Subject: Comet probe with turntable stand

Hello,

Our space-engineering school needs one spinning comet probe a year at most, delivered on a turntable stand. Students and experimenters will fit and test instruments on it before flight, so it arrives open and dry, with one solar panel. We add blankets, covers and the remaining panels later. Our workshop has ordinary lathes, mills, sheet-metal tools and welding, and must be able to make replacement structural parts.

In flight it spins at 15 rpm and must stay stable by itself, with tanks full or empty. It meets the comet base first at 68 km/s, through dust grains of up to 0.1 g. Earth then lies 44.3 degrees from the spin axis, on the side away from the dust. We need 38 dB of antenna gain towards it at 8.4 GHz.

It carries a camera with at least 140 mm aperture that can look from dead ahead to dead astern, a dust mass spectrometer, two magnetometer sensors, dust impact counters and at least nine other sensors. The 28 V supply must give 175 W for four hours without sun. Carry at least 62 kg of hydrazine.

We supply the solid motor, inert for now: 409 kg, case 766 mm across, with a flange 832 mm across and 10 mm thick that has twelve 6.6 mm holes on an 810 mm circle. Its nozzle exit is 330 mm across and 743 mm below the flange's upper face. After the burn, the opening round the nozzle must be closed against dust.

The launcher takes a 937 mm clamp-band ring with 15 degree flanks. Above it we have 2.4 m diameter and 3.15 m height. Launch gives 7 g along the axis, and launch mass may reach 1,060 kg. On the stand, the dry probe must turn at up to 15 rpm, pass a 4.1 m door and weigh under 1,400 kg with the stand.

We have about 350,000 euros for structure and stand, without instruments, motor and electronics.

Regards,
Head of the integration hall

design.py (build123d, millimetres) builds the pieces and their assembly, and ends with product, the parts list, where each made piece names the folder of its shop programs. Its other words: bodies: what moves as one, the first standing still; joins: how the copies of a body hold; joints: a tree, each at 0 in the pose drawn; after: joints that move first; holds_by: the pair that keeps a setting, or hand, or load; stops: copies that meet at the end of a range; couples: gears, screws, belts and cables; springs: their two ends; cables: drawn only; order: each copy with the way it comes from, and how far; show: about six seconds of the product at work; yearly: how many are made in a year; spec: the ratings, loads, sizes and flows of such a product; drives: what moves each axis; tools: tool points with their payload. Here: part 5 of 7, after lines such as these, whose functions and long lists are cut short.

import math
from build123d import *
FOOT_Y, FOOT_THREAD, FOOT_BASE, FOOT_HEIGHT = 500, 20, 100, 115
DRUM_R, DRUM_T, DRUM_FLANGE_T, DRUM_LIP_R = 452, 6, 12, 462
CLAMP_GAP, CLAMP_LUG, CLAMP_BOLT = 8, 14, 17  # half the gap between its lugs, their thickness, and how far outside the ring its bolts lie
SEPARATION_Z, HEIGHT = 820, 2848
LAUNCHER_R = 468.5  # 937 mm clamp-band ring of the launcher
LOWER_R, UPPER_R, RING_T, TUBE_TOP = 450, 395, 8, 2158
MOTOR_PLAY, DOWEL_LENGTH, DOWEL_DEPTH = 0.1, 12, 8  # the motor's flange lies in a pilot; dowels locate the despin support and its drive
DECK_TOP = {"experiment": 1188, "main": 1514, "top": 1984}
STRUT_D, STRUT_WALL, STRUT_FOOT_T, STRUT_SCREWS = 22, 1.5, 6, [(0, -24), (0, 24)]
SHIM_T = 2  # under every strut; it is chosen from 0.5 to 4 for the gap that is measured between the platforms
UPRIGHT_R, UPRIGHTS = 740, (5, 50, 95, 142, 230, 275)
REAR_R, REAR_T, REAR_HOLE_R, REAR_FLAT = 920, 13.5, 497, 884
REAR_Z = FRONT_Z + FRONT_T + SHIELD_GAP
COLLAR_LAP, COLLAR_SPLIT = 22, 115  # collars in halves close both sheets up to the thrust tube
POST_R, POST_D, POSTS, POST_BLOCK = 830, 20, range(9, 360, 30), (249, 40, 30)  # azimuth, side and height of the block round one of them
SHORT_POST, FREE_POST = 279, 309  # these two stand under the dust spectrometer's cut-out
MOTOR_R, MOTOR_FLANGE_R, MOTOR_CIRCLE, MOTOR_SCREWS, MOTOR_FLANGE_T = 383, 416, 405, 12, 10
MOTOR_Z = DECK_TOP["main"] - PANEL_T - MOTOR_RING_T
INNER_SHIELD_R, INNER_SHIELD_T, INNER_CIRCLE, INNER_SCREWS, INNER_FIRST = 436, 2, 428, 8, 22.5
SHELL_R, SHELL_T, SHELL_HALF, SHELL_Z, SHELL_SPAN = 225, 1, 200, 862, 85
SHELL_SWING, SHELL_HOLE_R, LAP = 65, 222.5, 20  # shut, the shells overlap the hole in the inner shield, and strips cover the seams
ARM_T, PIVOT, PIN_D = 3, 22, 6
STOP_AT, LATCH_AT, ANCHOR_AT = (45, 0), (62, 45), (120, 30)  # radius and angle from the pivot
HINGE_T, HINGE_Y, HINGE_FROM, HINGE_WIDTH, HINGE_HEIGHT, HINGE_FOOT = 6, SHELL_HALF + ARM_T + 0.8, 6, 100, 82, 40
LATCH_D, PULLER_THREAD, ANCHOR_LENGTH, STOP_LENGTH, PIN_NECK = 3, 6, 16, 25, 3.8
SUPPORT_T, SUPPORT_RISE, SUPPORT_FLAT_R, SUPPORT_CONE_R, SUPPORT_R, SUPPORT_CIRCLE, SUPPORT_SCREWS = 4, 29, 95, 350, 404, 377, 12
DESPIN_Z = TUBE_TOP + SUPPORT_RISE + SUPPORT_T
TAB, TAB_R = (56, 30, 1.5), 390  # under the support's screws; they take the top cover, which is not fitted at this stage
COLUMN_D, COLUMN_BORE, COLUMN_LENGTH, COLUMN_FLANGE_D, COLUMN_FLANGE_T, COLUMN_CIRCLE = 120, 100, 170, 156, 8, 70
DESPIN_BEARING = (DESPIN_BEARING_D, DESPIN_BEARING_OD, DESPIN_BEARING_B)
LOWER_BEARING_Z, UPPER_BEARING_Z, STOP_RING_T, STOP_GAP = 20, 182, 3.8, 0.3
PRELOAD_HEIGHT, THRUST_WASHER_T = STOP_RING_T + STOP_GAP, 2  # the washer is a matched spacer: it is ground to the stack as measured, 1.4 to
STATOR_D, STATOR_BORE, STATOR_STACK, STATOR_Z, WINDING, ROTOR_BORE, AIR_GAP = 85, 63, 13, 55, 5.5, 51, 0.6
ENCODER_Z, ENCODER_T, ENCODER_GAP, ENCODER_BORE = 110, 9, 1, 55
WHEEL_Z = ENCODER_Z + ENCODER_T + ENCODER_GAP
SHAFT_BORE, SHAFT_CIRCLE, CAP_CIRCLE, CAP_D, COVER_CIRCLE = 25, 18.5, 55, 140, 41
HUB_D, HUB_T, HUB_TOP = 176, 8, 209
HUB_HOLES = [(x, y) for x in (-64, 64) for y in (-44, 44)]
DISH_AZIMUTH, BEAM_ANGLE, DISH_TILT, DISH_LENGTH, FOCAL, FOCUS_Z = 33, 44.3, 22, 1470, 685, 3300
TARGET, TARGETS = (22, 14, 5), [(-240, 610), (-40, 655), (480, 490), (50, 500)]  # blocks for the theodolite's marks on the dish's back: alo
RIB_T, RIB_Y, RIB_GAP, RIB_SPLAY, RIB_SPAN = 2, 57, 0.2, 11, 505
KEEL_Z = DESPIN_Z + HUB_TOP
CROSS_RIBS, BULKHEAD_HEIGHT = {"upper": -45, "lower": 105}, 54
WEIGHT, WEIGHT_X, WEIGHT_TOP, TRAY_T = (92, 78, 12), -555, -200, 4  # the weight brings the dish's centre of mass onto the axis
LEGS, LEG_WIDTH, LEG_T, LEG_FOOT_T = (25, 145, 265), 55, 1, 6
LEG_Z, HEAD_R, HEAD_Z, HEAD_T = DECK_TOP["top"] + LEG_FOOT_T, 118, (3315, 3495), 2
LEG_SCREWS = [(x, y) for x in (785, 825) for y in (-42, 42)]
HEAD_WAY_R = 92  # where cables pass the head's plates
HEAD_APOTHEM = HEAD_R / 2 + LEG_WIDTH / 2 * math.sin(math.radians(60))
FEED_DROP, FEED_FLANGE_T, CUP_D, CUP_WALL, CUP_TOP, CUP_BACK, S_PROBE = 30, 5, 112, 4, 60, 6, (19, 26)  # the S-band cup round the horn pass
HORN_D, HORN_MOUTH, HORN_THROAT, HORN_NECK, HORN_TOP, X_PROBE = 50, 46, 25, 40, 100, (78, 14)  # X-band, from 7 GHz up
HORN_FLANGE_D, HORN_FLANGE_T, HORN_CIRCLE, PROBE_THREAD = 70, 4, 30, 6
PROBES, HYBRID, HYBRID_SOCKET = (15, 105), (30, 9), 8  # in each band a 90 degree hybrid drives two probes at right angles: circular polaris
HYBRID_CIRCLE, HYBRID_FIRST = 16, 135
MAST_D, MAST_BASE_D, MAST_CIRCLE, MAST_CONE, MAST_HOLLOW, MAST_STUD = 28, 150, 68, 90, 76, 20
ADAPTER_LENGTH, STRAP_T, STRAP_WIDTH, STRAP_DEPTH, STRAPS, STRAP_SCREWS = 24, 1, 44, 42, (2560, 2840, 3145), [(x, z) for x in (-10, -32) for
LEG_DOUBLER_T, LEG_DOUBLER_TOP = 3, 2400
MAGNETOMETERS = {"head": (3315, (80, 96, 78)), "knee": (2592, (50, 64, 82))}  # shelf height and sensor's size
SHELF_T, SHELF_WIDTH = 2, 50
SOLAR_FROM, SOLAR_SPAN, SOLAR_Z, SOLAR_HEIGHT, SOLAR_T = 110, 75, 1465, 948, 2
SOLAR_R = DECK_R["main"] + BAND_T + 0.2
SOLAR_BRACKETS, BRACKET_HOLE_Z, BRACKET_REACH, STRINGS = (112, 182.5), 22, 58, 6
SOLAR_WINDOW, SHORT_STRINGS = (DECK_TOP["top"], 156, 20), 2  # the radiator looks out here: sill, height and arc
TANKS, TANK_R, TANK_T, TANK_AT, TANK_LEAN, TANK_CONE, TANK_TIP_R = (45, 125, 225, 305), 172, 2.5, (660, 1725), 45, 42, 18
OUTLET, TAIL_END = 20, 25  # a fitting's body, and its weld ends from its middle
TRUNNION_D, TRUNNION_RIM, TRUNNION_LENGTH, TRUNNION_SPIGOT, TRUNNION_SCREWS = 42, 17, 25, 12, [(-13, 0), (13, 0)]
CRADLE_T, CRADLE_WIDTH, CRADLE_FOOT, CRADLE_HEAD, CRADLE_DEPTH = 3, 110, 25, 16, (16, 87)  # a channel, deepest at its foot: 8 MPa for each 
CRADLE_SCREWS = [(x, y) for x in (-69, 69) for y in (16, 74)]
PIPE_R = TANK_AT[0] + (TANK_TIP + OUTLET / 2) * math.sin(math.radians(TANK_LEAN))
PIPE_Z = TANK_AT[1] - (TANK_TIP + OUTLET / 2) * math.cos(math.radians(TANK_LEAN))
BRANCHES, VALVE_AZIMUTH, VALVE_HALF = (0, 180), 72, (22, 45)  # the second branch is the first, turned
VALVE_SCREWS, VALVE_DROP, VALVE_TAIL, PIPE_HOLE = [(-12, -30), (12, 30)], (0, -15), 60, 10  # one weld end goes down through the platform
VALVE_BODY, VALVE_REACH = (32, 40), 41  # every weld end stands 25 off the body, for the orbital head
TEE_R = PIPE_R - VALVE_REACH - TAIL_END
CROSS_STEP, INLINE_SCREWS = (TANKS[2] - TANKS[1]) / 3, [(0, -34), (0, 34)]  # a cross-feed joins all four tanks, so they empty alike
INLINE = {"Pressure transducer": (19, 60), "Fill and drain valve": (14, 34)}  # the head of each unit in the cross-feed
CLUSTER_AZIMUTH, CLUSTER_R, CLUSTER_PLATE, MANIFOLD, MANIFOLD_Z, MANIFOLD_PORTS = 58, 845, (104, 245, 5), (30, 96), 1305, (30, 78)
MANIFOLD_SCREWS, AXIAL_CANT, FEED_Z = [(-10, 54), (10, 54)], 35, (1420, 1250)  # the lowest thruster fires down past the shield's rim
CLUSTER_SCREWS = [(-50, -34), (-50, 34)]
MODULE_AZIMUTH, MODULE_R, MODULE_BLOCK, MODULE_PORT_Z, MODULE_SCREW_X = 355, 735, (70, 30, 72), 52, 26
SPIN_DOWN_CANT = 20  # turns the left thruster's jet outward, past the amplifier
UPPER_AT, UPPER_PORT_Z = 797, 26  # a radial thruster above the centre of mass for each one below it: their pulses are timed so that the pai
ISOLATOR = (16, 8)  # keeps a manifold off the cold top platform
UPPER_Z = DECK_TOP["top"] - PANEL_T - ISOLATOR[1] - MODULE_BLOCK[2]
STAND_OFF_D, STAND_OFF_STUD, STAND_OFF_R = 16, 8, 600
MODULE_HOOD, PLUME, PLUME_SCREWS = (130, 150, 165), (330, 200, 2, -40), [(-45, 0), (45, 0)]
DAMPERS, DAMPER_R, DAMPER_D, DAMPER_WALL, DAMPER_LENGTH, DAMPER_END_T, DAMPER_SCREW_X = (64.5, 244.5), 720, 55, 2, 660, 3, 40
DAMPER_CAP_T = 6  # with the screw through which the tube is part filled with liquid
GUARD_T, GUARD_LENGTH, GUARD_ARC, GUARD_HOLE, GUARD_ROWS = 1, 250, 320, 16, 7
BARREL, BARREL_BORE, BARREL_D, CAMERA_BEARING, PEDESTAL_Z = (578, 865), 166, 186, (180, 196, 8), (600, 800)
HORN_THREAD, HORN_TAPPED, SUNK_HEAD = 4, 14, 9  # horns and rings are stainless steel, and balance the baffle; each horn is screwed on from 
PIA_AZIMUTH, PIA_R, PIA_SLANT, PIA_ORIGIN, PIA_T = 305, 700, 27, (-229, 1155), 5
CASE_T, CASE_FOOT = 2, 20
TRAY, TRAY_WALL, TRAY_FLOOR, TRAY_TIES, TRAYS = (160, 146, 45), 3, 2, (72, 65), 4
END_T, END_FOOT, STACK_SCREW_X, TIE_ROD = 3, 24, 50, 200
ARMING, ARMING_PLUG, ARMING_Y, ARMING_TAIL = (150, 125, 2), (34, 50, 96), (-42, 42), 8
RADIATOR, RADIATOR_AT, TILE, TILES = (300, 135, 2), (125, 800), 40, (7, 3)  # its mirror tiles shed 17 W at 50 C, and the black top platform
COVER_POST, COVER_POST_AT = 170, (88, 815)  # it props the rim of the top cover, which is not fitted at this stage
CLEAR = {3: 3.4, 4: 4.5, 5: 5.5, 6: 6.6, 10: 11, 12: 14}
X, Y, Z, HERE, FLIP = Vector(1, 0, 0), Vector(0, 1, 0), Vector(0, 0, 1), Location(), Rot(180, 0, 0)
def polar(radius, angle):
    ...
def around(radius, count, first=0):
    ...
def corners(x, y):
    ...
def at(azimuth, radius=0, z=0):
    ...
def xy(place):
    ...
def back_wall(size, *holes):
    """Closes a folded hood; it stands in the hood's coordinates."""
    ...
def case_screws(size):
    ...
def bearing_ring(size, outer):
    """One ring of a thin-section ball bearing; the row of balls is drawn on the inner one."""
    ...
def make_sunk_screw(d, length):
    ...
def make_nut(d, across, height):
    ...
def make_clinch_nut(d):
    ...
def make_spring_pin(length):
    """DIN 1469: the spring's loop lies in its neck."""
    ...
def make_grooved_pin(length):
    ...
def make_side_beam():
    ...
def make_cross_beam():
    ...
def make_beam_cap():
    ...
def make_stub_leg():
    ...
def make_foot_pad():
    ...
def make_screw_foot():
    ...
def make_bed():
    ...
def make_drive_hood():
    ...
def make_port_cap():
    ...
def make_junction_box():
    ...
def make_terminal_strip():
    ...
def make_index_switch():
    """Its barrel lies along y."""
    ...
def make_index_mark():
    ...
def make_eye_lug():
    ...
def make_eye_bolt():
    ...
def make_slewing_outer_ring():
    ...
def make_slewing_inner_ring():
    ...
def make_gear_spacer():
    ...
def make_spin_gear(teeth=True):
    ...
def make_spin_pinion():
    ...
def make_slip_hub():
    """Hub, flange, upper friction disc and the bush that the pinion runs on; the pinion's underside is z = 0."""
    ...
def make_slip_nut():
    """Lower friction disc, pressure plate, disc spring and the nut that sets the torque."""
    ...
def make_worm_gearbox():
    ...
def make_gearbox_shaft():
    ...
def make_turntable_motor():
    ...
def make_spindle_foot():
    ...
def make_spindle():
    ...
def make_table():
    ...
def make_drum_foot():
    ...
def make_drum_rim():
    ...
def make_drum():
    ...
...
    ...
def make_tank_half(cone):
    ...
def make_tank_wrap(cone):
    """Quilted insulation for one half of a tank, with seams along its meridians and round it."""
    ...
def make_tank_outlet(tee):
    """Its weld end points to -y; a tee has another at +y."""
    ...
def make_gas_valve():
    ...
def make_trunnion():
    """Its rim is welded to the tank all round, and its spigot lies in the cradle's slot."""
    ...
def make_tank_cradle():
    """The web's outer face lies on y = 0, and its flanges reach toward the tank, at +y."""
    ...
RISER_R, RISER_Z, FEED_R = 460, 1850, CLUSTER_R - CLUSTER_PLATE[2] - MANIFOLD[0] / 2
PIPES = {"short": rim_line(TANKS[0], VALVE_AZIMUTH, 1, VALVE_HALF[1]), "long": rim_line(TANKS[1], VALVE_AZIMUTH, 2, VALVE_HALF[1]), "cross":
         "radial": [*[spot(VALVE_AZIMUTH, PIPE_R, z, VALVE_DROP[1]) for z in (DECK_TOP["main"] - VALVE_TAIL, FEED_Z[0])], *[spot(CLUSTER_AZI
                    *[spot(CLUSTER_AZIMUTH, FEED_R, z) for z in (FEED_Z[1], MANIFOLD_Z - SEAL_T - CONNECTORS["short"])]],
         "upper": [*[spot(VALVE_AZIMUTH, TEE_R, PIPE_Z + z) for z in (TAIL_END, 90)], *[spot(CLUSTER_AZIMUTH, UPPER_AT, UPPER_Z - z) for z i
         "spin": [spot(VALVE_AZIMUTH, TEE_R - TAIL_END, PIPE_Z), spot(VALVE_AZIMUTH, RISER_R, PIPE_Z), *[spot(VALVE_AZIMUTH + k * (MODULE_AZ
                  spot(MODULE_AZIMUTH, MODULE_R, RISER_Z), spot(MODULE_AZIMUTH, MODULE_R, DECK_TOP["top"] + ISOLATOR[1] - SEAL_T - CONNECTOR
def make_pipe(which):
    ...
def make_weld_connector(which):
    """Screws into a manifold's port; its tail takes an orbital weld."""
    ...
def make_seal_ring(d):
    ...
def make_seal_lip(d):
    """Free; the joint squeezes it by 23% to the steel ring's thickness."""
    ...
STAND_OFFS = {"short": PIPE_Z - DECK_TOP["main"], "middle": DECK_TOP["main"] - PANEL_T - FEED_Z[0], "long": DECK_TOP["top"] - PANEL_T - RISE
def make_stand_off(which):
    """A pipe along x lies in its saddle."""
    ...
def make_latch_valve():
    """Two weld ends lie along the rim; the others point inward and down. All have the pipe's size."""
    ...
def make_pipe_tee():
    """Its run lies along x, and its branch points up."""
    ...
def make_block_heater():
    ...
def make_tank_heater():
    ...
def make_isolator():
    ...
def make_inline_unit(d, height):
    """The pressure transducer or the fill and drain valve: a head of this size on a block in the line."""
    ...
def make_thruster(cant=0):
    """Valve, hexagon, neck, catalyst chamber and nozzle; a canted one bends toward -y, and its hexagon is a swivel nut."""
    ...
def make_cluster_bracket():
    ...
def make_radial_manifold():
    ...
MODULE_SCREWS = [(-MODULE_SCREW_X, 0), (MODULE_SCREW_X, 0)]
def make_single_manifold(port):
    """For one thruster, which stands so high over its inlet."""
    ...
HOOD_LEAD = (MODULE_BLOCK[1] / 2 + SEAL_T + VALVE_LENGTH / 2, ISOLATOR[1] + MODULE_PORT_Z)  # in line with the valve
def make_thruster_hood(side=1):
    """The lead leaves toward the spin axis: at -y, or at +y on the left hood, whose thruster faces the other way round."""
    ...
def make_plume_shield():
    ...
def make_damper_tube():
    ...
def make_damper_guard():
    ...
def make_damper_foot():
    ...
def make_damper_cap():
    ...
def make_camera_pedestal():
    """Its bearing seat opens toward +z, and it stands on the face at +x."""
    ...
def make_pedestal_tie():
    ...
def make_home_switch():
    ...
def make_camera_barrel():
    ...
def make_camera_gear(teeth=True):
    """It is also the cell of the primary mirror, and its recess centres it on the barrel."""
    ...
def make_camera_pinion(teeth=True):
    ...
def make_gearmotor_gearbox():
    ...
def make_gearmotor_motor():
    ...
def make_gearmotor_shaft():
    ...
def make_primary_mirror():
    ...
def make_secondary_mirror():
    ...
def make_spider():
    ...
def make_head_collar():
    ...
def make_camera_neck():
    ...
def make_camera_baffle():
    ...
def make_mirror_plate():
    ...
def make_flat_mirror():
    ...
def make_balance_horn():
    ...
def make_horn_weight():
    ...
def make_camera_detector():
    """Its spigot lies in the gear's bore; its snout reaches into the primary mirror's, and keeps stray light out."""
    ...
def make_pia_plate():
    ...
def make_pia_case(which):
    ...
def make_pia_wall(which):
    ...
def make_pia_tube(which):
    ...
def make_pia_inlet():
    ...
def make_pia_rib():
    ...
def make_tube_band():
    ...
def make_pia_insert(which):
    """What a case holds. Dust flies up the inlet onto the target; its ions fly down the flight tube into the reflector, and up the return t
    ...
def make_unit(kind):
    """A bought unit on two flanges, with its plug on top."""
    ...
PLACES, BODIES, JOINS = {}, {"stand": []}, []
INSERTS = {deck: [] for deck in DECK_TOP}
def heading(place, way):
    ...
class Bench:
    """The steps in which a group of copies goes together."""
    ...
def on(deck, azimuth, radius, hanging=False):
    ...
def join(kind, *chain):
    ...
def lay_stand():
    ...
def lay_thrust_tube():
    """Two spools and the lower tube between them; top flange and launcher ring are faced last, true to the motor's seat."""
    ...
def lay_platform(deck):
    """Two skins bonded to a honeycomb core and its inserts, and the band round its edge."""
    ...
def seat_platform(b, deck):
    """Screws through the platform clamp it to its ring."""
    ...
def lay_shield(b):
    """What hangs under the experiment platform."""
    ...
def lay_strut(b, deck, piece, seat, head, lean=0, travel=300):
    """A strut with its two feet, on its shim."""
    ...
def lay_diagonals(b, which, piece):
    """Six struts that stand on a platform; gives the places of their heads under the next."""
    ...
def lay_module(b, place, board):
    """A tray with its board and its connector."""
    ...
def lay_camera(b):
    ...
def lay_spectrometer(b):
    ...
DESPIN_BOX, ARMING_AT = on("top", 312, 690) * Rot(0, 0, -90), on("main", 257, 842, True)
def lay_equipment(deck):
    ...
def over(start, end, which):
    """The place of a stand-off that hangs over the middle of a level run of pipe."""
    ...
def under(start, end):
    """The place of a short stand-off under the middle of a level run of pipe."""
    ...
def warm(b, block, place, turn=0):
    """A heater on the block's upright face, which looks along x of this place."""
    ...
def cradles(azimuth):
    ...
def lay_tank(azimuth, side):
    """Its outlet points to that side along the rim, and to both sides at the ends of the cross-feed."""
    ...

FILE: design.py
def lay_cross_feed(b):
    """Three pipes with two units between them; gives the pipes that go to the tees."""
    units, pipes = [], []
    for k, piece in enumerate(INLINE, 1):
        seat = on("main", TANKS[1] + k * CROSS_STEP, PIPE_R)
        units += b.fit(piece, seat)
        b.mount("main", seat, INLINE_SCREWS, 3)
        warm(b, units[-1:], seat * Pos(-OUTLET / 2, 0, STAND_OFFS["short"] - OUTLET / 2), 180)
    for k, turn in enumerate(at(TANKS[1] + k * CROSS_STEP) for k in range(3)):
        saddle = b.stand_off("main", "Short stand-off", turn * under(*PIPES["cross"][1:3]))
        pipes.append(b.fit("Cross pipe", turn, weld=units[max(k - 1, 0):k + 1], glue=saddle))
    return pipes[::2]

def lay_branch(b, turn, cross_pipe):
    """Two tanks and their latch valve, joined by orbital welds on a jig and lowered into their cradles; then two thrusters and their pipe. Gives the tee that feeds the other two."""
    feed, branch, seat = Bench(), Rot(0, 0, turn), on("main", VALVE_AZIMUTH + turn, PIPE_R)
    supports = cradles(TANKS[0] + turn) + cradles(TANKS[1] + turn)
    for cradle in supports:
        b.fit("Tank cradle", cradle)
        b.mount("main", cradle, CRADLE_SCREWS, CRADLE_T)
    rest = b.stand_off("main", "Short stand-off", branch * under(*PIPES["long"][1:3]))
    tank, first = lay_tank(TANKS[0] + turn, 1)
    feed.take(f"tank {TANKS[0] + turn}", tank)
    short = feed.fit("Short pipe", branch, way=-Z, weld=first)
    valve = feed.fit("Latch valve", seat, way=X, weld=short)
    tee = feed.fit("Pipe tee", at(VALVE_AZIMUTH + turn, TEE_R, PIPE_Z), weld=valve)
    warm(feed, valve, seat * Pos(VALVE_BODY[0] / 2, 0, STAND_OFFS["short"]))
    tank, second = lay_tank(TANKS[1] + turn, -1)
    feed.fit("Long pipe", branch, way=-Z, weld=valve + second, glue=rest)
    feed.take(f"tank {TANKS[1] + turn}", tank, Z, 400)
    b.take(f"tanks {turn}", feed, Z, 400)
    join("weld", *cross_pipe, *(first if turn else second))
    for cradle in supports:
        b.screw(6, 12, cradle * Pos(0, 0, TANK_AT[1] - DECK_TOP["main"]) * Rot(90, 0, 0), TRUNNION_SCREWS)
    b.mount("main", seat, VALVE_SCREWS, 3)
    cluster, bracket, block = Bench(), on("main", CLUSTER_AZIMUTH + turn, CLUSTER_R, True), at(CLUSTER_AZIMUTH + turn, FEED_R, MANIFOLD_Z)
    front = block * Pos(MANIFOLD[0] / 2, 0) * Location(Plane.YZ)
    warm(cluster, cluster.fit("Radial manifold", block), block * Pos(-MANIFOLD[0] / 2, 0, MANIFOLD_SCREWS[0][1]), 180)
    connector = cluster.fit("Short connector", cluster.seal(10, block * FLIP))
    cluster.fit("Cluster bracket", bracket, way=X)
    cluster.screw(4, 12, front * Pos(0, 0, CLUSTER_PLATE[2]), MANIFOLD_SCREWS)
    for piece, z in zip(("Axial thruster", "Thruster"), MANIFOLD_PORTS):
        cluster.fit(piece, cluster.seal(10, front * Pos(0, z)))
    b.take(f"thrusters {turn}", cluster, -Z)
    b.mount("main", bracket, CLUSTER_SCREWS, CLUSTER_PLATE[2])
    saddle = b.stand_off("main", "Middle stand-off", branch * over(*PIPES["radial"][1:3], "middle"))
    b.fit("Radial pipe", branch, way=-Z, travel=220, weld=valve + connector, glue=saddle)
    return tee


def lay_manifold(piece, place, port, connector):
    """A manifold with its heater, its inlet and its one thruster; gives the group and the inlet."""
    b, side = Bench(), MODULE_BLOCK[1] / 2
    warm(b, b.fit(piece, place), place * Pos(0, side, MODULE_PORT_Z), 90)
    inlet = b.fit(connector, b.seal(10, place * FLIP))
    b.fit("Thruster", b.seal(10, place * Pos(0, -side, port) * Rot(90, 0, 0)))
    return b, inlet


def lay_upper_thruster(b, turn):
    """It hangs under the top platform, and fires outward."""
    seat = on("top", CLUSTER_AZIMUTH + turn, UPPER_AT, True) * Rot(0, 0, 90)
    b.fit("Isolator", *[seat * Pos(p) for p in MODULE_SCREWS], travel=12)
    block, inlet = lay_manifold("Upper manifold", at(CLUSTER_AZIMUTH + turn, UPPER_AT, UPPER_Z) * Rot(0, 0, 90), UPPER_PORT_Z, "Short connector")
    b.take(f"upper thruster {turn}", block, -Z, 110)
    b.mount("top", seat, MODULE_SCREWS, ISOLATOR[1] + MODULE_BLOCK[2])
    return inlet


def lay_spin_thruster(b, turn):
    """The right one spins the probe up, and the left one, turned about, spins it down. Each is tightened and wired before its hood goes on."""
    seat, name, side = on("top", MODULE_AZIMUTH + turn, MODULE_R) * Rot(0, 0, turn), "Left thruster hood" if turn else "Thruster hood", -1 if turn else 1
    aimed = seat * Rot(0, 0, -SPIN_DOWN_CANT * (side < 0))
    b.fit("Isolator", *[aimed * Pos(p) for p in MODULE_SCREWS], travel=12)
    block, connector = lay_manifold("Spin manifold", aimed * Pos(0, 0, ISOLATOR[1]), MODULE_PORT_Z, "Long connector")
    b.take(f"spin thruster {turn}", block, Z, 110)
    b.mount("top", aimed, MODULE_SCREWS, ISOLATOR[1] + MODULE_BLOCK[2])
    cover, hood = Bench(), seat * Rot(0, 0, -90)
    sheet = cover.fit(name, hood)
    cover.fit(f"{name} wall", hood, way=-X, weld=sheet)
    cover.clinch(4, hood * Pos(0, 0, MODULE_HOOD[2] - CASE_T) * FLIP, PLUME_SCREWS * (not turn), sheet)
    cover.grommet(CASE_T, hood * Pos(0, -side * MODULE_HOOD[1] / 2) * Rot(side * 90, 0, 0), [(HOOD_LEAD[0], side * HOOD_LEAD[1])], sheet)
    b.take(f"thruster hood {turn}", cover, path=[heading(aimed, -26 * Y), [0, 0, 170]])
    b.mount("top", hood, case_screws(MODULE_HOOD), CASE_T)
    if not turn:
        b.fit("Plume shield", hood * Pos(0, 0, MODULE_HOOD[2]))
        b.screw(4, 8, hood * Pos(0, 0, MODULE_HOOD[2] + PLUME[2]), PLUME_SCREWS)
    return connector


DESPIN, DISH = Pos(0, 0, DESPIN_Z), at(DISH_AZIMUTH, 0, KEEL_Z)


def lay_despin():
    b, turning, width = Bench(), DESPIN * Rot(0, 0, DISH_AZIMUTH), DESPIN_BEARING[2]
    housing = b.fit("Despin housing", DESPIN)
    b.fit("Dowel", *[DESPIN * Pos(*p, DOWEL_DEPTH) * FLIP for p in COLUMN_DOWELS], press=housing)
    stator, _ = b.unit(Z, 130, ("Despin stator", DESPIN * Pos(0, 0, STATOR_Z)), ("Despin windings", DESPIN * Pos(0, 0, STATOR_Z)))
    join("glue", stator, *housing)
    b.fit("Encoder stator", DESPIN * Pos(0, 0, ENCODER_Z), travel=70, glue=housing)
    rotor = Bench("dish")
    shaft = rotor.fit("Despin shaft", turning)
    rotor.fit("Despin rotor", turning * Pos(0, 0, STATOR_Z - 2), way=-Z, glue=shaft)
    rotor.fit("Encoder rotor", turning * Pos(0, 0, WHEEL_Z), travel=80, glue=shaft)
    b.take("despin rotor", rotor, Z, 160)
    b.fit("Despin cap", DESPIN * Pos(0, 0, COLUMN_LENGTH))
    b.screw(4, 16, DESPIN * Pos(0, 0, COLUMN_LENGTH + 8), around(CAP_CIRCLE, 6))
    lower = DESPIN * Pos(0, 0, LOWER_BEARING_Z + width)
    b.fit("Stop ring", lower * Pos(0, 0, THRUST_WASHER_T), way=-Z)
    b.fit("Preload spring", lower * Pos(0, 0, THRUST_WASHER_T), way=-Z)
    b.fit("Thrust washer", lower, way=-Z)
    for seat in (DESPIN * Pos(0, 0, UPPER_BEARING_Z), lower * FLIP):  # back to back
        b.unit(Z, 40, ("Despin bearing outer ring", seat), ("Despin bearing balls", seat), ("Despin bearing inner ring", seat, "dish"))
    b.fit("Despin hub", turning * Pos(0, 0, SHAFT_TOP), body="dish")
    b.screw(5, 30, turning * Pos(0, 0, HUB_TOP), around(SHAFT_CIRCLE, 3), "dish")
    b.fit("Shaft plate", turning * Pos(0, 0, LOWER_BEARING_Z) * FLIP, body="dish")
    b.screw(4, 10, turning * Pos(0, 0, LOWER_BEARING_Z - 3) * FLIP, around(SHAFT_CIRCLE, 3), "dish")
    b.fit("Despin cover", DESPIN * Pos(0, 0, 8) * FLIP)
    b.screw(4, 8, DESPIN * Pos(0, 0, 6) * FLIP, around(COVER_CIRCLE, 3))
    return b


def lay_dish():
    b = Bench("dish")
    keel = b.fit("Keel", DISH)
    b.clinch(5, DISH * Pos(0, 0, RIB_T), HUB_HOLES, keel)
    long = b.fit("Long rib", *[DISH * Pos(0, y) * Location(LONG_RIB) for y in (0, 2 * RIB_Y + RIB_T)], way=Y, weld=keel)
    b.fit("Bulkhead", *[DISH * Pos(x - RIB_T, 0, RIB_T + BULKHEAD_HEIGHT / 2) * Location(Plane.YZ) for x in CROSS_RIBS.values()], way=Y, travel=200, weld=long)
    ribs = [[name] for name in long]
    for which in CROSS_RIBS:
        near = cross_plane(which)
        far = Plane(*[Vector(v.X, -v.Y, v.Z) for v in (near.offset(RIB_T).origin, near.x_dir, -near.z_dir)])
        for side, plane in zip(ribs, (near, far)):
            side += b.fit(f"{which.capitalize()} cross rib", DISH * Location(plane), way=X, weld=side[:1])
    halves = [b.fit(piece, DISH * DISH_AT, weld=side)[0] for piece, side in zip(("Right reflector", "Left reflector"), ribs)]
    join("weld", *halves)
    b.fit("Dish rim", DISH * DISH_AT, weld=halves)
    for side, half in zip((-1, 1), halves):
        b.fit("Dish target", *[DISH * on_dish(x, side * y) for x, y in TARGETS], travel=12, glue=[half])
    stays = []
    for k, (piece, places) in enumerate((("Upper stay", (-22, 22)), ("Lower stay", (0,)))):
        cleat = b.fit("Stay cleat", DISH * CLEATS[k], way=-Z, weld=long)
        foot, lean, _ = stay(k)
        stays += b.fit(piece, *[DISH * Pos(foot + Y * y) * Rot(0, lean, 0) for y in places], way=-Z, weld=cleat)
    seat = DISH * Pos(WEIGHT_X, 0, WEIGHT_TOP)
    b.fit("Weight tray", seat, way=-Z, weld=stays)
    b.fit("Balance weight", seat, way=-Z)
    b.screw(6, 16, seat * Pos(0, 0, TRAY_T), WEIGHT_SCREWS)
    return b


def lay_leg(azimuth):
    """Gives the leg, its back and its belly. The first leg has nuts in its sides for the waveguide's straps."""
    leg, plane, nuts = Bench(), Rot(0, 0, azimuth), strap_screws() * (azimuth == LEGS[0])
    piece, faces = "Guide leg side" if nuts else "Leg side", [plane * Pos(0, y) * Rot(90, 0, 0) for y in (LEG_WIDTH / 2, LEG_T - LEG_WIDTH / 2)]
    sides = leg.fit(piece, faces[0])
    leg.clinch(4, faces[0] * Pos(0, 0, LEG_T), nuts, sides)
    strips = [leg.fit(name, plane, way=-Y, weld=sides)[0] for name in ("Leg back", "Leg belly")]
    lid = Bench()
    sides += lid.fit(piece, faces[1], weld=strips)
    lid.clinch(4, faces[1] * FLIP, [(x, -y) for x, y in nuts], sides[1:])
    leg.take(f"leg side {azimuth}", lid, heading(plane, -Y), 60)
    doublers = [leg.fit("Leg doubler", place, way=way, weld=[side])[0] for side, place, way in zip(sides, (faces[0] * Pos(0, 0, -LEG_DOUBLER_T), faces[1] * Pos(0, 0, LEG_T)), (-Z, Z))]
    leg.fit("Leg foot", plane * Pos(0, 0, DECK_TOP["top"]), way=-Z, weld=doublers)  # the thin walls stand on it; the doublers take the weld
    return leg, *strips


def lay_feed(b, head):
    feed, seat = Bench(), head * Pos(0, 0, HEAD_Z[0])
    feed.fit("Feed cup", seat)
    feed.fit("Feed horn", seat, travel=HORN_TOP)
    feed.screw(3, 10, seat * Pos(0, 0, CUP_TOP + CUP_BACK + HORN_FLANGE_T), around(HORN_CIRCLE, 3, 60))
    feed.fit("X-band probe", *[seat * port for port in probe_seats(HORN_NECK / 2, X_PROBE[0])], travel=X_PROBE[1] + 2)
    stack = seat * at(PROBES[0], 0, HORN_TOP)
    for k, piece in enumerate(("X-band hybrid", "S-band hybrid")):
        feed.fit(piece, stack * Pos(0, 0, k * HYBRID[1]))
    feed.screw(3, 25, stack * Pos(0, 0, 2 * HYBRID[1]), around(HYBRID_CIRCLE, 2, HYBRID_FIRST))
    b.take("feed", feed, -Z, HORN_TOP + 30)
    b.screw(4, 10, seat * Pos(0, 0, -FEED_FLANGE_T) * FLIP, HEAD_SCREWS)
    b.fit("S-band probe", *[seat * port for port in probe_seats(CUP_D / 2, S_PROBE[0])], travel=S_PROBE[1] + 2)


def lay_tripod():
    b, head = Bench(), Rot(0, 0, LEGS[0])
    plates = b.fit("Head plate", head * Pos(0, 0, HEAD_Z[0]))
    b.clinch(4, head * Pos(0, 0, HEAD_Z[0] + HEAD_T), HEAD_SCREWS, plates)
    backs = {}
    for azimuth in LEGS:
        leg, backs[azimuth], belly = lay_leg(azimuth)
        b.take(f"leg {azimuth}", leg, heading(at(azimuth), X), 60)
        join("weld", belly, plates[0])
    lid, under = Bench(), head * Pos(0, 0, HEAD_Z[1] - HEAD_T)
    plates += lid.fit("Head plate", under, weld=list(backs.values()))
    lid.clinch(4, under * FLIP, HEAD_SCREWS, plates[1:])
    b.take("head's top", lid, Z, 60)
    b.grommet(HEAD_T, head * Pos(0, 0, HEAD_Z[0]) * FLIP, [polar(HEAD_WAY_R, LEGS[0] - a) for a in LEGS[:2]], plates[:1])
    b.grommet(HEAD_T, at(LEGS[0], HEAD_WAY_R, HEAD_Z[1]), [(0, 0)], plates[1:])
    lay_feed(b, head)
    b.fit("Antenna cone", head * Pos(0, 0, HEAD_Z[1]))
    b.screw(4, 10, head * Pos(0, 0, HEAD_Z[1] + 4), HEAD_SCREWS)
    b.fit("Low gain antenna", head * Pos(0, 0, HEAD_Z[1] + MAST_CONE))
    b.fit("Head cover", *[at(a + 60, HEAD_APOTHEM, sum(HEAD_Z) / 2) * Location(Plane.YZ) for a in LEGS], glue=plates)
    line = Bench()
    guide = line.fit("Waveguide", head)
    line.fit("Guide adapter", head * Pos(GUIDE_LINE[0]) * Rot(0, 180, 0), head * Pos(GUIDE_LINE[-1]) * Rot(0, -LEG_LEAN, 0), weld=guide)
    b.take("waveguide", line, heading(head, X), 60)
    for z in STRAPS:
        b.fit("Guide strap", head * on_leg(z), way=X, travel=STRAP_DEPTH + 20, glue=guide)
        for s in (-1, 1):
            b.screw(4, 8, head * on_leg(z) * Rot(s * 90, 0, 0) * Pos(0, 0, LEG_WIDTH / 2 + STRAP_T), STRAP_SCREWS)
    for which, (z, _) in MAGNETOMETERS.items():
        sensor, shelf = Bench(), Rot(0, 0, LEGS[2]) * Pos(on_leg(z).position)
        join("glue", *sensor.fit(f"{which.capitalize()} shelf", shelf), backs[LEGS[2]])
        sensor.fit(f"{which.capitalize()} magnetometer", shelf * Pos(0, 0, SHELF_T))
        sensor.screw(4, 10, shelf * FLIP, shelf_screws(which))
        b.take(f"{which} magnetometer", sensor, heading(shelf, X), 100)
    return b


SHELLS = {"right": HERE, "left": Rot(0, 0, 180)}
SPRINGS = []


def lay_closure(name, side):
    """Half of the inner shield with its shell, which stands open."""
    b, under = Bench(), side * Pos(0, 0, SEPARATION_Z - INNER_SHIELD_T)
    half = b.fit("Inner shield", under)
    b.fit("Seam strip", under * Pos(0, (INNER_SHIELD_R + HINGE_Y) / 2) * FLIP, glue=half)
    seats = {s: side * Pos(0, s * HINGE_Y, SEPARATION_Z) * Rot(0, 0, -s * 90) for s in (1, -1)}
    brackets = {s: b.fit(piece, seats[s]) for s, piece in ((1, "Latch bracket"), (-1, "Hinge bracket"))}
    b.screw(5, 8, under * FLIP, BRACKET_SCREWS)
    shell, opened = Bench(f"{name} shell"), side * Pos(PIVOT, 0, SHELL_Z - PIVOT) * Rot(0, -SHELL_SWING, 0)
    skin = shell.fit("Nozzle shell", opened * Pos(-PIVOT, 0, PIVOT) * Rot(0, -SHELL_SPAN / 2, 0))
    if name == "right":  # it shuts last
        shell.fit("Lap strip", opened * Pos(-PIVOT - LAP / 2, 0, PIVOT) * Rot(0, 90, 0) * Rot(0, 0, -LAP_ARC / 2), way=Vector(polar(1, LAP_ARC / 2)), glue=skin)
    for s in seats:
        arm = shell.fit("Shell arm", opened * Pos(0, s * (SHELL_HALF + ARM_T / 2) + ARM_T / 2) * Rot(90, 0, 0), way=-s * Z, weld=skin)
        x, z = polar(*ANCHOR_AT)
        shell.fit("Anchor pin", opened * Pos(x, s * (SHELL_HALF + ARM_T), z) * Rot(s * 90, 0, 0), way=-Z, press=arm)
    b.take(f"{name} shell", shell)
    for s, seat in seats.items():
        level = STOP_LENGTH - ANCHOR_LENGTH - (HINGE_Y - SHELL_HALF - ARM_T)  # brings the stop pin's neck in line with the anchor's
        for piece, back, (x, z) in (("Hinge pin", HINGE_T, from_pivot()), ("Stop pin", level, from_pivot(*STOP_AT))):
            b.fit(piece, seat * Pos(-back, s * x, z) * Rot(0, 90, 0), way=-Z, travel=24, press=brackets[s])
        ends = [(side * Pos(x, s * (SHELL_HALF + ARM_T - ANCHOR_LENGTH + PIN_NECK), SEPARATION_Z + z)).position for x, z in (from_pivot(*STOP_AT), from_pivot(ANCHOR_AT[0], ANCHOR_AT[1] + SHELL_SWING))]
        way = (ends[1] - ends[0]).normalized()
        spring = b.fit("Closure spring", Location(Plane(ends[0] + way * PIN_D / 2, heading(side, -s * Y), way)), way=X, travel=20)
        SPRINGS.append({"copy": spring[0], "from": ["probe", list(ends[0] + way * PIN_D / 2)], "to": [f"{name} shell", list(ends[1] - way * PIN_D / 2)]})
    puller = seats[1] * Pos(-HINGE_T, *from_pivot(*LATCH_AT)) * Rot(0, -90, 0)
    b.unit(Z, 20, ("Pin puller", puller), ("Puller pin", puller, f"{name} latch"))
    return b


def lay_probe():
    b = lay_thrust_tube()
    collars = b.fit("Rear collar", *[at(COLLAR_SPLIT + a, 0, REAR_Z) for a in (0, 180)], way=Y, travel=570)
    b.fit("Rear sheet", Pos(0, 0, REAR_Z), travel=1050, glue=collars)
    b.fit("Post spacer", *[Pos(*polar(POST_R, a), REAR_Z + REAR_T) for a in POSTS if a not in (SHORT_POST, FREE_POST)])
    decks = {deck: lay_equipment(deck) for deck in DECK_TOP}
    for deck in ("main", "top"):
        for azimuth in SOLAR_BRACKETS:
            bracket, seat = Bench(), on(deck, azimuth, SOLAR_R - 0.06)
            bracket.clinch(5, seat * Pos(-3, 0, BRACKET_HOLE_Z) * Rot(0, -90, 0), [(0, 0)], bracket.fit("Panel bracket", seat))
            decks[deck].take(f"panel bracket {deck} {azimuth}", bracket, Z, 60)
            decks[deck].mount(deck, seat, [(-BRACKET_REACH, 0)], 3)

    low, columns = decks["experiment"], []
    lay_camera(low)
    for azimuth in DAMPERS:
        damper, seat = Bench(), on("experiment", azimuth, DAMPER_R) * Rot(0, 0, 90)
        foot = damper.fit("Damper foot", seat)
        column = damper.fit("Damper tube", seat * Pos(0, 0, DAMPER_END_T), weld=foot)
        damper.fit("Damper cap", seat * Pos(0, 0, DAMPER_END_T + DAMPER_LENGTH), weld=column)
        damper.screw(6, 8, damper.seal(6, seat * Pos(0, 0, DAMPER_END_T + DAMPER_LENGTH + DAMPER_CAP_T)), [(0, 0)])
        low.take(f"damper {azimuth}", damper)
        columns.append(column)
        low.mount("experiment", seat, [(-DAMPER_SCREW_X, 0), (DAMPER_SCREW_X, 0)], DAMPER_END_T)
    uprights = [(on("experiment", a, UPRIGHT_R) * Rot(0, 0, 90), on("main", a, UPRIGHT_R, True)) for a in UPRIGHTS]  # foot and head lie crosswise, so a driver reaches all four screws
    for foot, head in uprights:
        lay_strut(low, "experiment", "Upright strut", foot, head)
    lower_heads = lay_diagonals(low, "lower", "Lower diagonal strut")

    main = decks["main"]
    tees = [lay_branch(main, turn, pipe) for turn, pipe in zip(BRANCHES, lay_cross_feed(main))]
    arming = Bench()
    arming.fit("Arming bracket", ARMING_AT)
    for y in ARMING_Y:
        arming.fit("Arming plug", ARMING_AT * Pos(0, y, 70) * Rot(0, 90, 0))
        arming.screw(4, 10, ARMING_AT * Pos(-ARMING[2], y, 70) * Rot(0, -90, 0), [(-30, 0), (30, 0)])
    main.take("arming plugs", arming, -Z)
    main.mount("main", ARMING_AT, [(-22, -60), (-22, 60)], ARMING[2])
    risers, uppers = [], []
    for turn, tee in zip(BRANCHES, tees):
        saddle = main.stand_off("main", "Short stand-off", on("main", VALVE_AZIMUTH + turn, STAND_OFF_R))
        risers.append(main.fit("Spin pipe", Rot(0, 0, turn), travel=450, weld=tee, glue=saddle))
        uppers.append(main.fit("Upper pipe", Rot(0, 0, turn), travel=320, weld=tee))
    upper_heads = lay_diagonals(main, "upper", "Diagonal strut")

    top = decks["top"]
    for turn, upper in zip(BRANCHES, uppers):
        join("weld", *upper, *lay_upper_thruster(top, turn))
    for turn, riser in zip(BRANCHES, risers):
        join("weld", *riser, *lay_spin_thruster(top, turn))
        for run in zip(PIPES["spin"][2:6], PIPES["spin"][3:7]):
            top.stand_off("top", "Long stand-off", Rot(0, 0, turn) * over(*run, "long"), glue=riser)
    lay_module(top, DESPIN_BOX, "Drive board")
    top.fit("Module lid", DESPIN_BOX * Pos(0, 0, TRAY[2]))
    top.mount("top", DESPIN_BOX, corners(*TRAY_TIES), TRAY[2] + END_T)
    INSERTS["top"].append(xy(on("top", *COVER_POST_AT)))
    top.fit("Post stud", on("top", *COVER_POST_AT) * Pos(0, 0, 16))
    top.fit("Cover post", on("top", *COVER_POST_AT))
    seat = on("top", *RADIATOR_AT)
    radiator = top.fit("Radiator", seat)
    top.mount("top", seat, [(-26, -120), (-26, 120)], RADIATOR[2])
    top.fit("Radiator tiles", seat * Pos(0, 0, RADIATOR[1] / 2 + 2) * Location(Plane.YZ), glue=radiator)

    b.take("experiment platform", low, Z, 1300)
    seat_platform(b, "experiment")
    lay_shield(b)
    lay_spectrometer(b)
    b.take("main platform", main, Z, 950)
    seat_platform(b, "main")
    ways = [[heading(head, 300 * X)] for _, head in uprights] + [[heading(head, Vector(polar(420, -35)))] for head in lower_heads[:-1]]
    ways += [[heading(at(PIA_AZIMUTH), move) for move in (45 * X, -330 * Y, 400 * X)]]  # round the spectrometer's plate
    for head, way in zip([head for _, head in uprights] + lower_heads, ways):
        b.mount("main", head, STRUT_SCREWS, STRUT_FOOT_T)
        b.reroute([0, 0, -58], *way)
    for azimuth, column in zip(DAMPERS, columns):
        b.fit("Damper guard", on("main", azimuth, DAMPER_R) * Pos(0, 0, 6) * Rot(0, 0, -GUARD_ARC / 2), travel=360, glue=column)
    b.take("top platform", top, Z, 450)
    seat_platform(b, "top")
    for head in upper_heads:
        b.mount("top", head, STRUT_SCREWS, STRUT_FOOT_T)
    b.unit(-Z, 1400, ("Motor case", Pos(0, 0, MOTOR_Z)), ("Motor nozzle", Pos(0, 0, MOTOR_Z)))
    b.screw(6, 20, Pos(0, 0, MOTOR_Z - MOTOR_FLANGE_T) * FLIP, around(MOTOR_CIRCLE, MOTOR_SCREWS))
    for name, side in SHELLS.items():
        b.take(f"{name} closure", lay_closure(name, side), path=[heading(side, 70 * X), [0, 0, -450]])
        b.screw(5, 8, side * Pos(0, 0, SEPARATION_Z - INNER_SHIELD_T) * FLIP, RIM_SCREWS)
    return b, decks


def lay_clamp(b):
    halves, middle = [at(azimuth, 0, SEPARATION_Z) for azimuth in (20, 200)], (RING_T - DRUM_FLANGE_T) / 2
    b.fit("Clamp band", *halves, way=Y, travel=480, clamp=["Drum rim-1", "Launcher ring-1"])
    for half in halves:
        b.screw(10, 55, half * Pos(LAUNCHER_R + CLAMP_BOLT, 0, middle) * Rot(90, 0, 0), [(0, 0, CLAMP_GAP + CLAMP_LUG)])
        b.fit("Nut M10", half * Pos(LAUNCHER_R + CLAMP_BOLT, CLAMP_GAP + CLAMP_LUG, middle) * Rot(-90, 0, 0), travel=20)


def lay_superstructure(b):
    """What closes the thrust tube, and the solar panel."""
    support = Bench()
    support.clinch(5, DESPIN * FLIP * Pos(0, 0, SUPPORT_T), around(COLUMN_CIRCLE, 6), support.fit("Despin support", DESPIN * FLIP))
    b.take("despin support", support)
    b.fit("Cover tab", *[at(360 * k / SUPPORT_SCREWS, TAB_R, TUBE_TOP + SUPPORT_T) for k in range(SUPPORT_SCREWS)], travel=12)
    b.screw(5, 16, Pos(0, 0, TUBE_TOP + SUPPORT_T + TAB[2]), around(SUPPORT_CIRCLE, SUPPORT_SCREWS))
    drive = lay_despin()
    drive.take("dish", lay_dish())
    for place in HUB_HOLES:
        drive.screw(5, 16, DISH * Pos(0, 0, -HUB_T) * FLIP, [place], "dish")
    b.take("despun antenna", drive)
    for place in around(COLUMN_CIRCLE, 6):
        b.screw(5, 16, DESPIN * Pos(0, 0, COLUMN_FLANGE_T), [place])
    b.take("tripod", lay_tripod(), path=[[0, 0, 100], [*polar(42, LEGS[0]), 0], [0, 0, 900]])  # its first foot passes outside the dish
    for azimuth in LEGS:
        for place in LEG_SCREWS:
            b.mount("top", on("top", azimuth, 0), [place], LEG_FOOT_T)
    solar = Bench()
    panel = solar.fit("Solar panel", at(SOLAR_FROM, 0, SOLAR_Z))
    for k in range(STRINGS):
        solar.fit("Short solar string" if k < SHORT_STRINGS else "Solar string", at(SOLAR_BRACKETS[0] + 1.2 + k * STRING_ARC, 0, SOLAR_Z + 10), way=X, glue=panel)
    b.take("solar panel", solar, Z, 1000)
    for deck in ("main", "top"):
        for azimuth in SOLAR_BRACKETS:
            b.screw(5, 8, at(azimuth, SOLAR_R + SOLAR_T, DECK_TOP[deck] + BRACKET_HOLE_Z) * Rot(0, 90, 0), [(0, 0)])


def lay_whole():
    """The probe is hoisted onto the drum by its top flange, and its igniter is connected from above, while the thrust tube is still open."""
    b = lay_stand()
    probe, decks = lay_probe()
    b.body = "probe"
    b.take("probe", probe)
    lay_clamp(b)
    lay_superstructure(b)
    for deck, bench in decks.items():
        bench.steps[:1] = lay_platform(deck).steps
    return b


WHOLE = lay_whole()


def copies(piece, shape):
    return [place * shape for place in PLACES[piece]]


if __name__ == "__main__":
    assembly = Compound(children=[
        *copies("Side beam", make_side_beam()),  # Side beam
        *copies("Cross beam", make_cross_beam()),  # Cross beam
        *copies("Beam cap", make_beam_cap()),  # Beam cap
        *copies("Stub leg", make_stub_leg()),  # Stub leg
        *copies("Foot pad", make_foot_pad()),  # Foot pad
        *copies("Bed", make_bed()),  # Bed
        *copies("Foot nut", make_nut(FOOT_THREAD, 30, 18)),  # Foot nut
        *copies("Screw foot", make_screw_foot()),  # Screw foot
        *copies("Slewing outer ring", make_slewing_outer_ring()),  # Slewing outer ring
        *copies("Slewing inner ring", make_slewing_inner_ring()),  # Slewing inner ring
        *copies("Gear spacer", make_gear_spacer()),  # Gear spacer
        *copies("Spin gear", make_spin_gear()),  # Spin gear
        *copies("Spin pinion", make_spin_pinion()),  # Spin pinion
        *copies("Slip hub", make_slip_hub()),  # Slip hub
        *copies("Slip hub nut", make_slip_nut()),  # Slip hub nut
        *copies("Worm gearbox", make_worm_gearbox()),  # Worm gearbox
        *copies("Turntable motor", make_turntable_motor()),  # Turntable motor
        *copies("Gearbox shaft", make_gearbox_shaft()),  # Gearbox shaft
        *copies("Drive hood", make_drive_hood()),  # Drive hood
        *copies("Port cap", make_port_cap()),  # Port cap
        *copies("Eye lug", make_eye_lug()),  # Eye lug
        *copies("Eye bolt", make_eye_bolt()),  # Eye bolt
        *copies("Terminal strip", make_terminal_strip()),  # Terminal strip
        *copies("Index switch", make_index_switch()),  # Index switch
        *copies("Index mark", make_index_mark()),  # Index mark
        *copies("Junction box", make_junction_box()),  # Junction box
        *copies("Spindle foot", make_spindle_foot()),  # Spindle foot
        *copies("Spindle", make_spindle()),  # Spindle
        *copies("Table", make_table()),  # Table
        *copies("Drum foot", make_drum_foot()),  # Drum foot
        *copies("Drum", make_drum()),  # Drum
        *copies("Drum rim", make_drum_rim()),  # Drum rim
        *copies("Port doubler", make_port_doubler()),  # Port doubler
        *copies("Port collar", make_port_collar()),  # Port collar
        *copies("Clamp band", make_clamp_band()),  # Clamp band
        *copies("Launcher ring", make_launcher_ring()),  # Launcher ring
        *copies("Base tube", make_course("base")),  # Base tube
        *copies("Lower tube", make_course("lower")),  # Lower tube
        *copies("Upper tube", make_course("upper")),  # Upper tube
        *copies("Top tube", make_course("top")),  # Top tube
        *copies("Brace", make_brace()),  # Brace
        *copies("Experiment ring", make_seat_ring("experiment")),  # Experiment ring
        *copies("Top ring", make_seat_ring("top")),  # Top ring
        *copies("Motor ring", make_motor_ring()),  # Motor ring
        *copies("Top flange", make_top_flange()),  # Top flange
        *copies("Experiment skin", make_skin("experiment")),  # Experiment skin
        *copies("Experiment core", make_core("experiment")),  # Experiment core
        *copies("Experiment band", make_edge_band("experiment")),  # Experiment band
        *copies("Main skin", make_skin("main")),  # Main skin
        *copies("Main core", make_core("main")),  # Main core
        *copies("Main band", make_edge_band("main")),  # Main band
        *copies("Top skin", make_skin("top")),  # Top skin
        *copies("Top core", make_core("top")),  # Top core
        *copies("Top band", make_edge_band("top")),  # Top band
        *copies("Insert", make_insert(5)),  # Insert

        *copies("Through insert", make_insert(CLEAR[5])),  # Through insert
        *copies("Upright strut", make_upright_strut()),  # Upright strut
        *copies("Diagonal strut", make_diagonal_strut("upper")),  # Diagonal strut
        *copies("Lower diagonal strut", make_diagonal_strut("lower")),  # Lower diagonal strut
        *copies("Strut foot", make_strut_foot()),  # Strut foot
        *copies("Strut shim", make_strut_foot(SHIM_T)),  # Strut shim
        *copies("Front sheet", make_front_sheet()),  # Front sheet
        *copies("Front collar", make_front_collar()),  # Front collar
        *copies("Impact sensor", make_impact_sensor()),  # Impact sensor
        *copies("Step wall", make_step_wall()),  # Step wall
        *copies("Step sheet", make_step_sheet()),  # Step sheet
        *copies("Step gusset", make_step_gusset()),  # Step gusset
        *copies("Shield hoop", make_shield_hoop()),  # Shield hoop
        *copies("Post", make_post()),  # Post
        *copies("Post block", make_post_block()),  # Post block
        *copies("Cover post", make_post(COVER_POST)),  # Cover post
        *copies("Short post", make_short_post()),  # Short post
        *copies("Post stud", make_stud(50)),  # Post stud
        *copies("Post spacer", make_post_spacer()),  # Post spacer
        *copies("Rear sheet", make_rear_sheet()),  # Rear sheet
        *copies("Rear collar", make_rear_collar()),  # Rear collar
        *copies("Shield pocket", make_shield_pocket()),  # Shield pocket
        *copies("Motor case", make_motor_case()),  # Motor case
        *copies("Motor nozzle", make_motor_nozzle()),  # Motor nozzle
        *copies("Inner shield", make_inner_shield()),  # Inner shield
        *copies("Seam strip", make_seam_strip()),  # Seam strip
        *copies("Nozzle shell", make_nozzle_shell()),  # Nozzle shell
        *copies("Lap strip", make_lap_strip()),  # Lap strip
        *copies("Shell arm", make_shell_arm()),  # Shell arm
        *copies("Latch bracket", make_hinge_bracket(True)),  # Latch bracket
        *copies("Hinge bracket", make_hinge_bracket(False)),  # Hinge bracket
        *copies("Hinge pin", make_grooved_pin(12)),  # Hinge pin
        *copies("Dowel", make_grooved_pin(DOWEL_LENGTH)),  # Dowel
        *copies("Drive pin", make_grooved_pin(16)),  # Drive pin
        *copies("Anchor pin", make_spring_pin(ANCHOR_LENGTH)),  # Anchor pin
        *copies("Stop pin", make_spring_pin(STOP_LENGTH)),  # Stop pin
        *copies("Clinch nut M4", make_clinch_nut(4)),  # Clinch nut M4
        *copies("Clinch nut M5", make_clinch_nut(5)),  # Clinch nut M5
        *copies("Pin puller", make_pin_puller()),  # Pin puller
        *copies("Puller pin", make_puller_pin()),  # Puller pin
        *copies("Closure spring", make_closure_spring()),  # Closure spring
        *copies("Despin support", make_despin_support()),  # Despin support
        *copies("Cover tab", make_cover_tab()),  # Cover tab
        *copies("Despin housing", make_despin_housing()),  # Despin housing
        *copies("Despin cap", make_despin_cap()),  # Despin cap
        *copies("Despin shaft", make_despin_shaft()),  # Despin shaft
        *copies("Despin hub", make_despin_hub()),  # Despin hub
        *copies("Thrust washer", make_thrust_washer()),  # Thrust washer
        *copies("Stop ring", make_stop_ring()),  # Stop ring
        *copies("Shaft plate", make_shaft_plate()),  # Shaft plate
        *copies("Despin cover", make_despin_cover()),  # Despin cover
        *copies("Preload spring", make_preload_spring()),  # Preload spring
        *copies("Despin stator", make_despin_stator()),  # Despin stator
        *copies("Despin windings", make_despin_windings()),  # Despin windings
        *copies("Despin rotor", make_despin_rotor()),  # Despin rotor
        *copies("Encoder stator", make_encoder_stator()),  # Encoder stator
        *copies("Encoder rotor", make_encoder_rotor()),  # Encoder rotor
        *copies("Despin bearing outer ring", make_despin_bearing_outer_ring()),  # Despin bearing outer ring
        *copies("Despin bearing inner ring", make_despin_bearing_inner_ring()),  # Despin bearing inner ring
        *copies("Despin bearing balls", make_despin_bearing_balls()),  # Despin bearing balls
        *copies("Camera bearing outer ring", bearing_ring(CAMERA_BEARING, True)),  # Camera bearing outer ring
        *copies("Camera bearing inner ring", bearing_ring(CAMERA_BEARING, False)),  # Camera bearing inner ring
        *copies("Left reflector", make_reflector(1)),  # Left reflector
        *copies("Right reflector", make_reflector(-1)),  # Right reflector
        *copies("Dish rim", make_dish_rim()),  # Dish rim
        *copies("Dish target", make_dish_target()),  # Dish target
        *copies("Keel", make_keel()),  # Keel
        *copies("Long rib", make_long_rib()),  # Long rib
        *copies("Bulkhead", make_bulkhead()),  # Bulkhead
        *copies("Stay cleat", make_stay_cleat()),  # Stay cleat
        *copies("Upper cross rib", make_cross_rib("upper")),  # Upper cross rib
        *copies("Upper stay", make_stay(0)),  # Upper stay
        *copies("Lower cross rib", make_cross_rib("lower")),  # Lower cross rib
        *copies("Lower stay", make_stay(1)),  # Lower stay
        *copies("Weight tray", make_weight_tray()),  # Weight tray
        *copies("Balance weight", make_balance_weight()),  # Balance weight
        *copies("Leg side", make_leg_side()),  # Leg side
        *copies("Guide leg side", make_leg_side(True)),  # Guide leg side
        *copies("Leg doubler", make_leg_doubler()),  # Leg doubler
        *copies("Leg back", make_leg_back()),  # Leg back
        *copies("Leg belly", make_leg_belly()),  # Leg belly
        *copies("Leg foot", make_leg_foot()),  # Leg foot
        *copies("Head plate", make_head_plate()),  # Head plate
        *copies("Head cover", make_head_cover()),  # Head cover
        *copies("Feed horn", make_feed_horn()),  # Feed horn
        *copies("Feed cup", make_feed_cup()),  # Feed cup
        *copies("S-band probe", make_probe(S_PROBE[1])),  # S-band probe
        *copies("X-band probe", make_probe(X_PROBE[1])),  # X-band probe
        *copies("X-band hybrid", make_hybrid()),  # X-band hybrid
        *copies("S-band hybrid", make_hybrid()),  # S-band hybrid
        *copies("Antenna cone", make_antenna_cone()),  # Antenna cone
        *copies("Low gain antenna", make_low_gain_antenna()),  # Low gain antenna
        *copies("Waveguide", make_waveguide()),  # Waveguide
        *copies("Guide adapter", make_guide_adapter()),  # Guide adapter
        *copies("Guide strap", make_guide_strap()),  # Guide strap
        *copies("Head shelf", make_sensor_shelf("head")),  # Head shelf
        *copies("Head magnetometer", make_magnetometer("head")),  # Head magnetometer
        *copies("Knee shelf", make_sensor_shelf("knee")),  # Knee shelf
        *copies("Knee magnetometer", make_magnetometer("knee")),  # Knee magnetometer
        *copies("Solar panel", make_solar_panel()),  # Solar panel
        *copies("Solar string", make_solar_string(SOLAR_HEIGHT)),  # Solar string
        *copies("Short solar string", make_solar_string(SOLAR_WINDOW[0] - SOLAR_Z)),  # Short solar string
        *copies("Panel bracket", make_panel_bracket()),  # Panel bracket
        *copies("Tank dome", make_tank_half(False)),  # Tank dome
        *copies("Tank cone", make_tank_half(True)),  # Tank cone
        *copies("Dome wrap", make_tank_wrap(False)),  # Dome wrap
        *copies("Cone wrap", make_tank_wrap(True)),  # Cone wrap
        *copies("Tank outlet", make_tank_outlet(False)),  # Tank outlet
        *copies("Tank tee", make_tank_outlet(True)),  # Tank tee
        *copies("Pipe tee", make_pipe_tee()),  # Pipe tee
        *copies("Short connector", make_weld_connector("short")),  # Short connector
        *copies("Long connector", make_weld_connector("long")),  # Long connector
        *copies("Short stand-off", make_stand_off("short")),  # Short stand-off
        *copies("Middle stand-off", make_stand_off("middle")),  # Middle stand-off
        *copies("Long stand-off", make_stand_off("long")),  # Long stand-off
        *copies("Seal ring M6", make_seal_ring(6)),  # Seal ring M6
        *copies("Seal lip M6", make_seal_lip(6)),  # Seal lip M6
        *copies("Seal ring M10", make_seal_ring(10)),  # Seal ring M10
        *copies("Seal lip M10", make_seal_lip(10)),  # Seal lip M10
        *copies("Gas valve", make_gas_valve()),  # Gas valve
        *copies("Trunnion", make_trunnion()),  # Trunnion
        *copies("Tank cradle", make_tank_cradle()),  # Tank cradle
        *copies("Latch valve", make_latch_valve()),  # Latch valve
        *copies("Pressure transducer", make_inline_unit(*INLINE["Pressure transducer"])),  # Pressure transducer
        *copies("Fill and drain valve", make_inline_unit(*INLINE["Fill and drain valve"])),  # Fill and drain valve
        *copies("Thruster", make_thruster()),  # Thruster
        *copies("Axial thruster", make_thruster(90 - AXIAL_CANT)),  # Axial thruster
        *copies("Cluster bracket", make_cluster_bracket()),  # Cluster bracket
        *copies("Radial manifold", make_radial_manifold()),  # Radial manifold
        *copies("Spin manifold", make_single_manifold(MODULE_PORT_Z)),  # Spin manifold
        *copies("Upper manifold", make_single_manifold(UPPER_PORT_Z)),  # Upper manifold
        *copies("Isolator", make_isolator()),  # Isolator
        *copies("Block heater", make_block_heater()),  # Block heater
        *copies("Tank heater", make_tank_heater()),  # Tank heater
        *copies("Short pipe", make_pipe("short")),  # Short pipe
        *copies("Long pipe", make_pipe("long")),  # Long pipe
        *copies("Cross pipe", make_pipe("cross")),  # Cross pipe
        *copies("Radial pipe", make_pipe("radial")),  # Radial pipe
        *copies("Spin pipe", make_pipe("spin")),  # Spin pipe
        *copies("Upper pipe", make_pipe("upper")),  # Upper pipe
        *copies("Thruster hood", make_thruster_hood()),  # Thruster hood
        *copies("Thruster hood wall", back_wall(MODULE_HOOD)),  # Thruster hood wall
        *copies("Left thruster hood", make_thruster_hood(-1)),  # Left thruster hood
        *copies("Left thruster hood wall", back_wall(MODULE_HOOD)),  # Left thruster hood wall
        *copies("Plume shield", make_plume_shield()),  # Plume shield
        *copies("Damper tube", make_damper_tube()),  # Damper tube
        *copies("Damper guard", make_damper_guard()),  # Damper guard
        *copies("Damper foot", make_damper_foot()),  # Damper foot
        *copies("Damper cap", make_damper_cap()),  # Damper cap
        *copies("Camera pedestal", make_camera_pedestal()),  # Camera pedestal
        *copies("Pedestal tie", make_pedestal_tie()),  # Pedestal tie
        *copies("Home switch", make_home_switch()),  # Home switch
        *copies("Home pin", make_grooved_pin(DOWEL_LENGTH)),  # Home pin
        *copies("Camera stop", make_grooved_pin(DOWEL_LENGTH)),  # Camera stop
        *copies("Camera barrel", make_camera_barrel()),  # Camera barrel
        *copies("Camera gear", make_camera_gear()),  # Camera gear
        *copies("Camera pinion", make_camera_pinion()),  # Camera pinion
        *copies("Camera gearbox", make_gearmotor_gearbox()),  # Camera gearbox
        *copies("Camera motor", make_gearmotor_motor()),  # Camera motor
        *copies("Camera motor shaft", make_gearmotor_shaft()),  # Camera motor shaft
        *copies("Primary mirror", make_primary_mirror()),  # Primary mirror
        *copies("Secondary mirror", make_secondary_mirror()),  # Secondary mirror
        *copies("Flat mirror", make_flat_mirror()),  # Flat mirror
        *copies("Spider", make_spider()),  # Spider
        *copies("Head collar", make_head_collar()),  # Head collar
        *copies("Camera neck", make_camera_neck()),  # Camera neck
        *copies("Camera baffle", make_camera_baffle()),  # Camera baffle
        *copies("Mirror plate", make_mirror_plate()),  # Mirror plate
        *copies("Balance horn", make_balance_horn()),  # Balance horn
        *copies("Sunk screw M4x12", make_sunk_screw(HORN_THREAD, 12)),  # Sunk screw M4x12
        *copies("Horn weight", make_horn_weight()),  # Horn weight
        *copies("Camera detector", make_camera_detector()),  # Camera detector
        *copies("Camera electronics", make_unit("camera")),  # Camera electronics
        *copies("Spectrometer plate", make_pia_plate()),  # Spectrometer plate
        *copies("Spectrometer electronics case", make_pia_case("electronics")),  # Spectrometer electronics case
        *copies("Spectrometer detector case", make_pia_case("detector")),  # Spectrometer detector case
        *copies("Spectrometer chamber case", make_pia_case("chamber")),  # Spectrometer chamber case
        *copies("Spectrometer detector wall", make_pia_wall("detector")),  # Spectrometer detector wall
        *copies("Spectrometer chamber wall", make_pia_wall("chamber")),  # Spectrometer chamber wall
        *copies("Flight tube", make_pia_tube("flight")),  # Flight tube
        *copies("Return tube", make_pia_tube("return")),  # Return tube
        *copies("Spectrometer inlet", make_pia_inlet()),  # Spectrometer inlet
        *copies("Spectrometer rib", make_pia_rib()),  # Spectrometer rib
        *copies("Tube band", make_tube_band()),  # Tube band
        *copies("Ion reflector", make_pia_insert("electronics")),  # Ion reflector
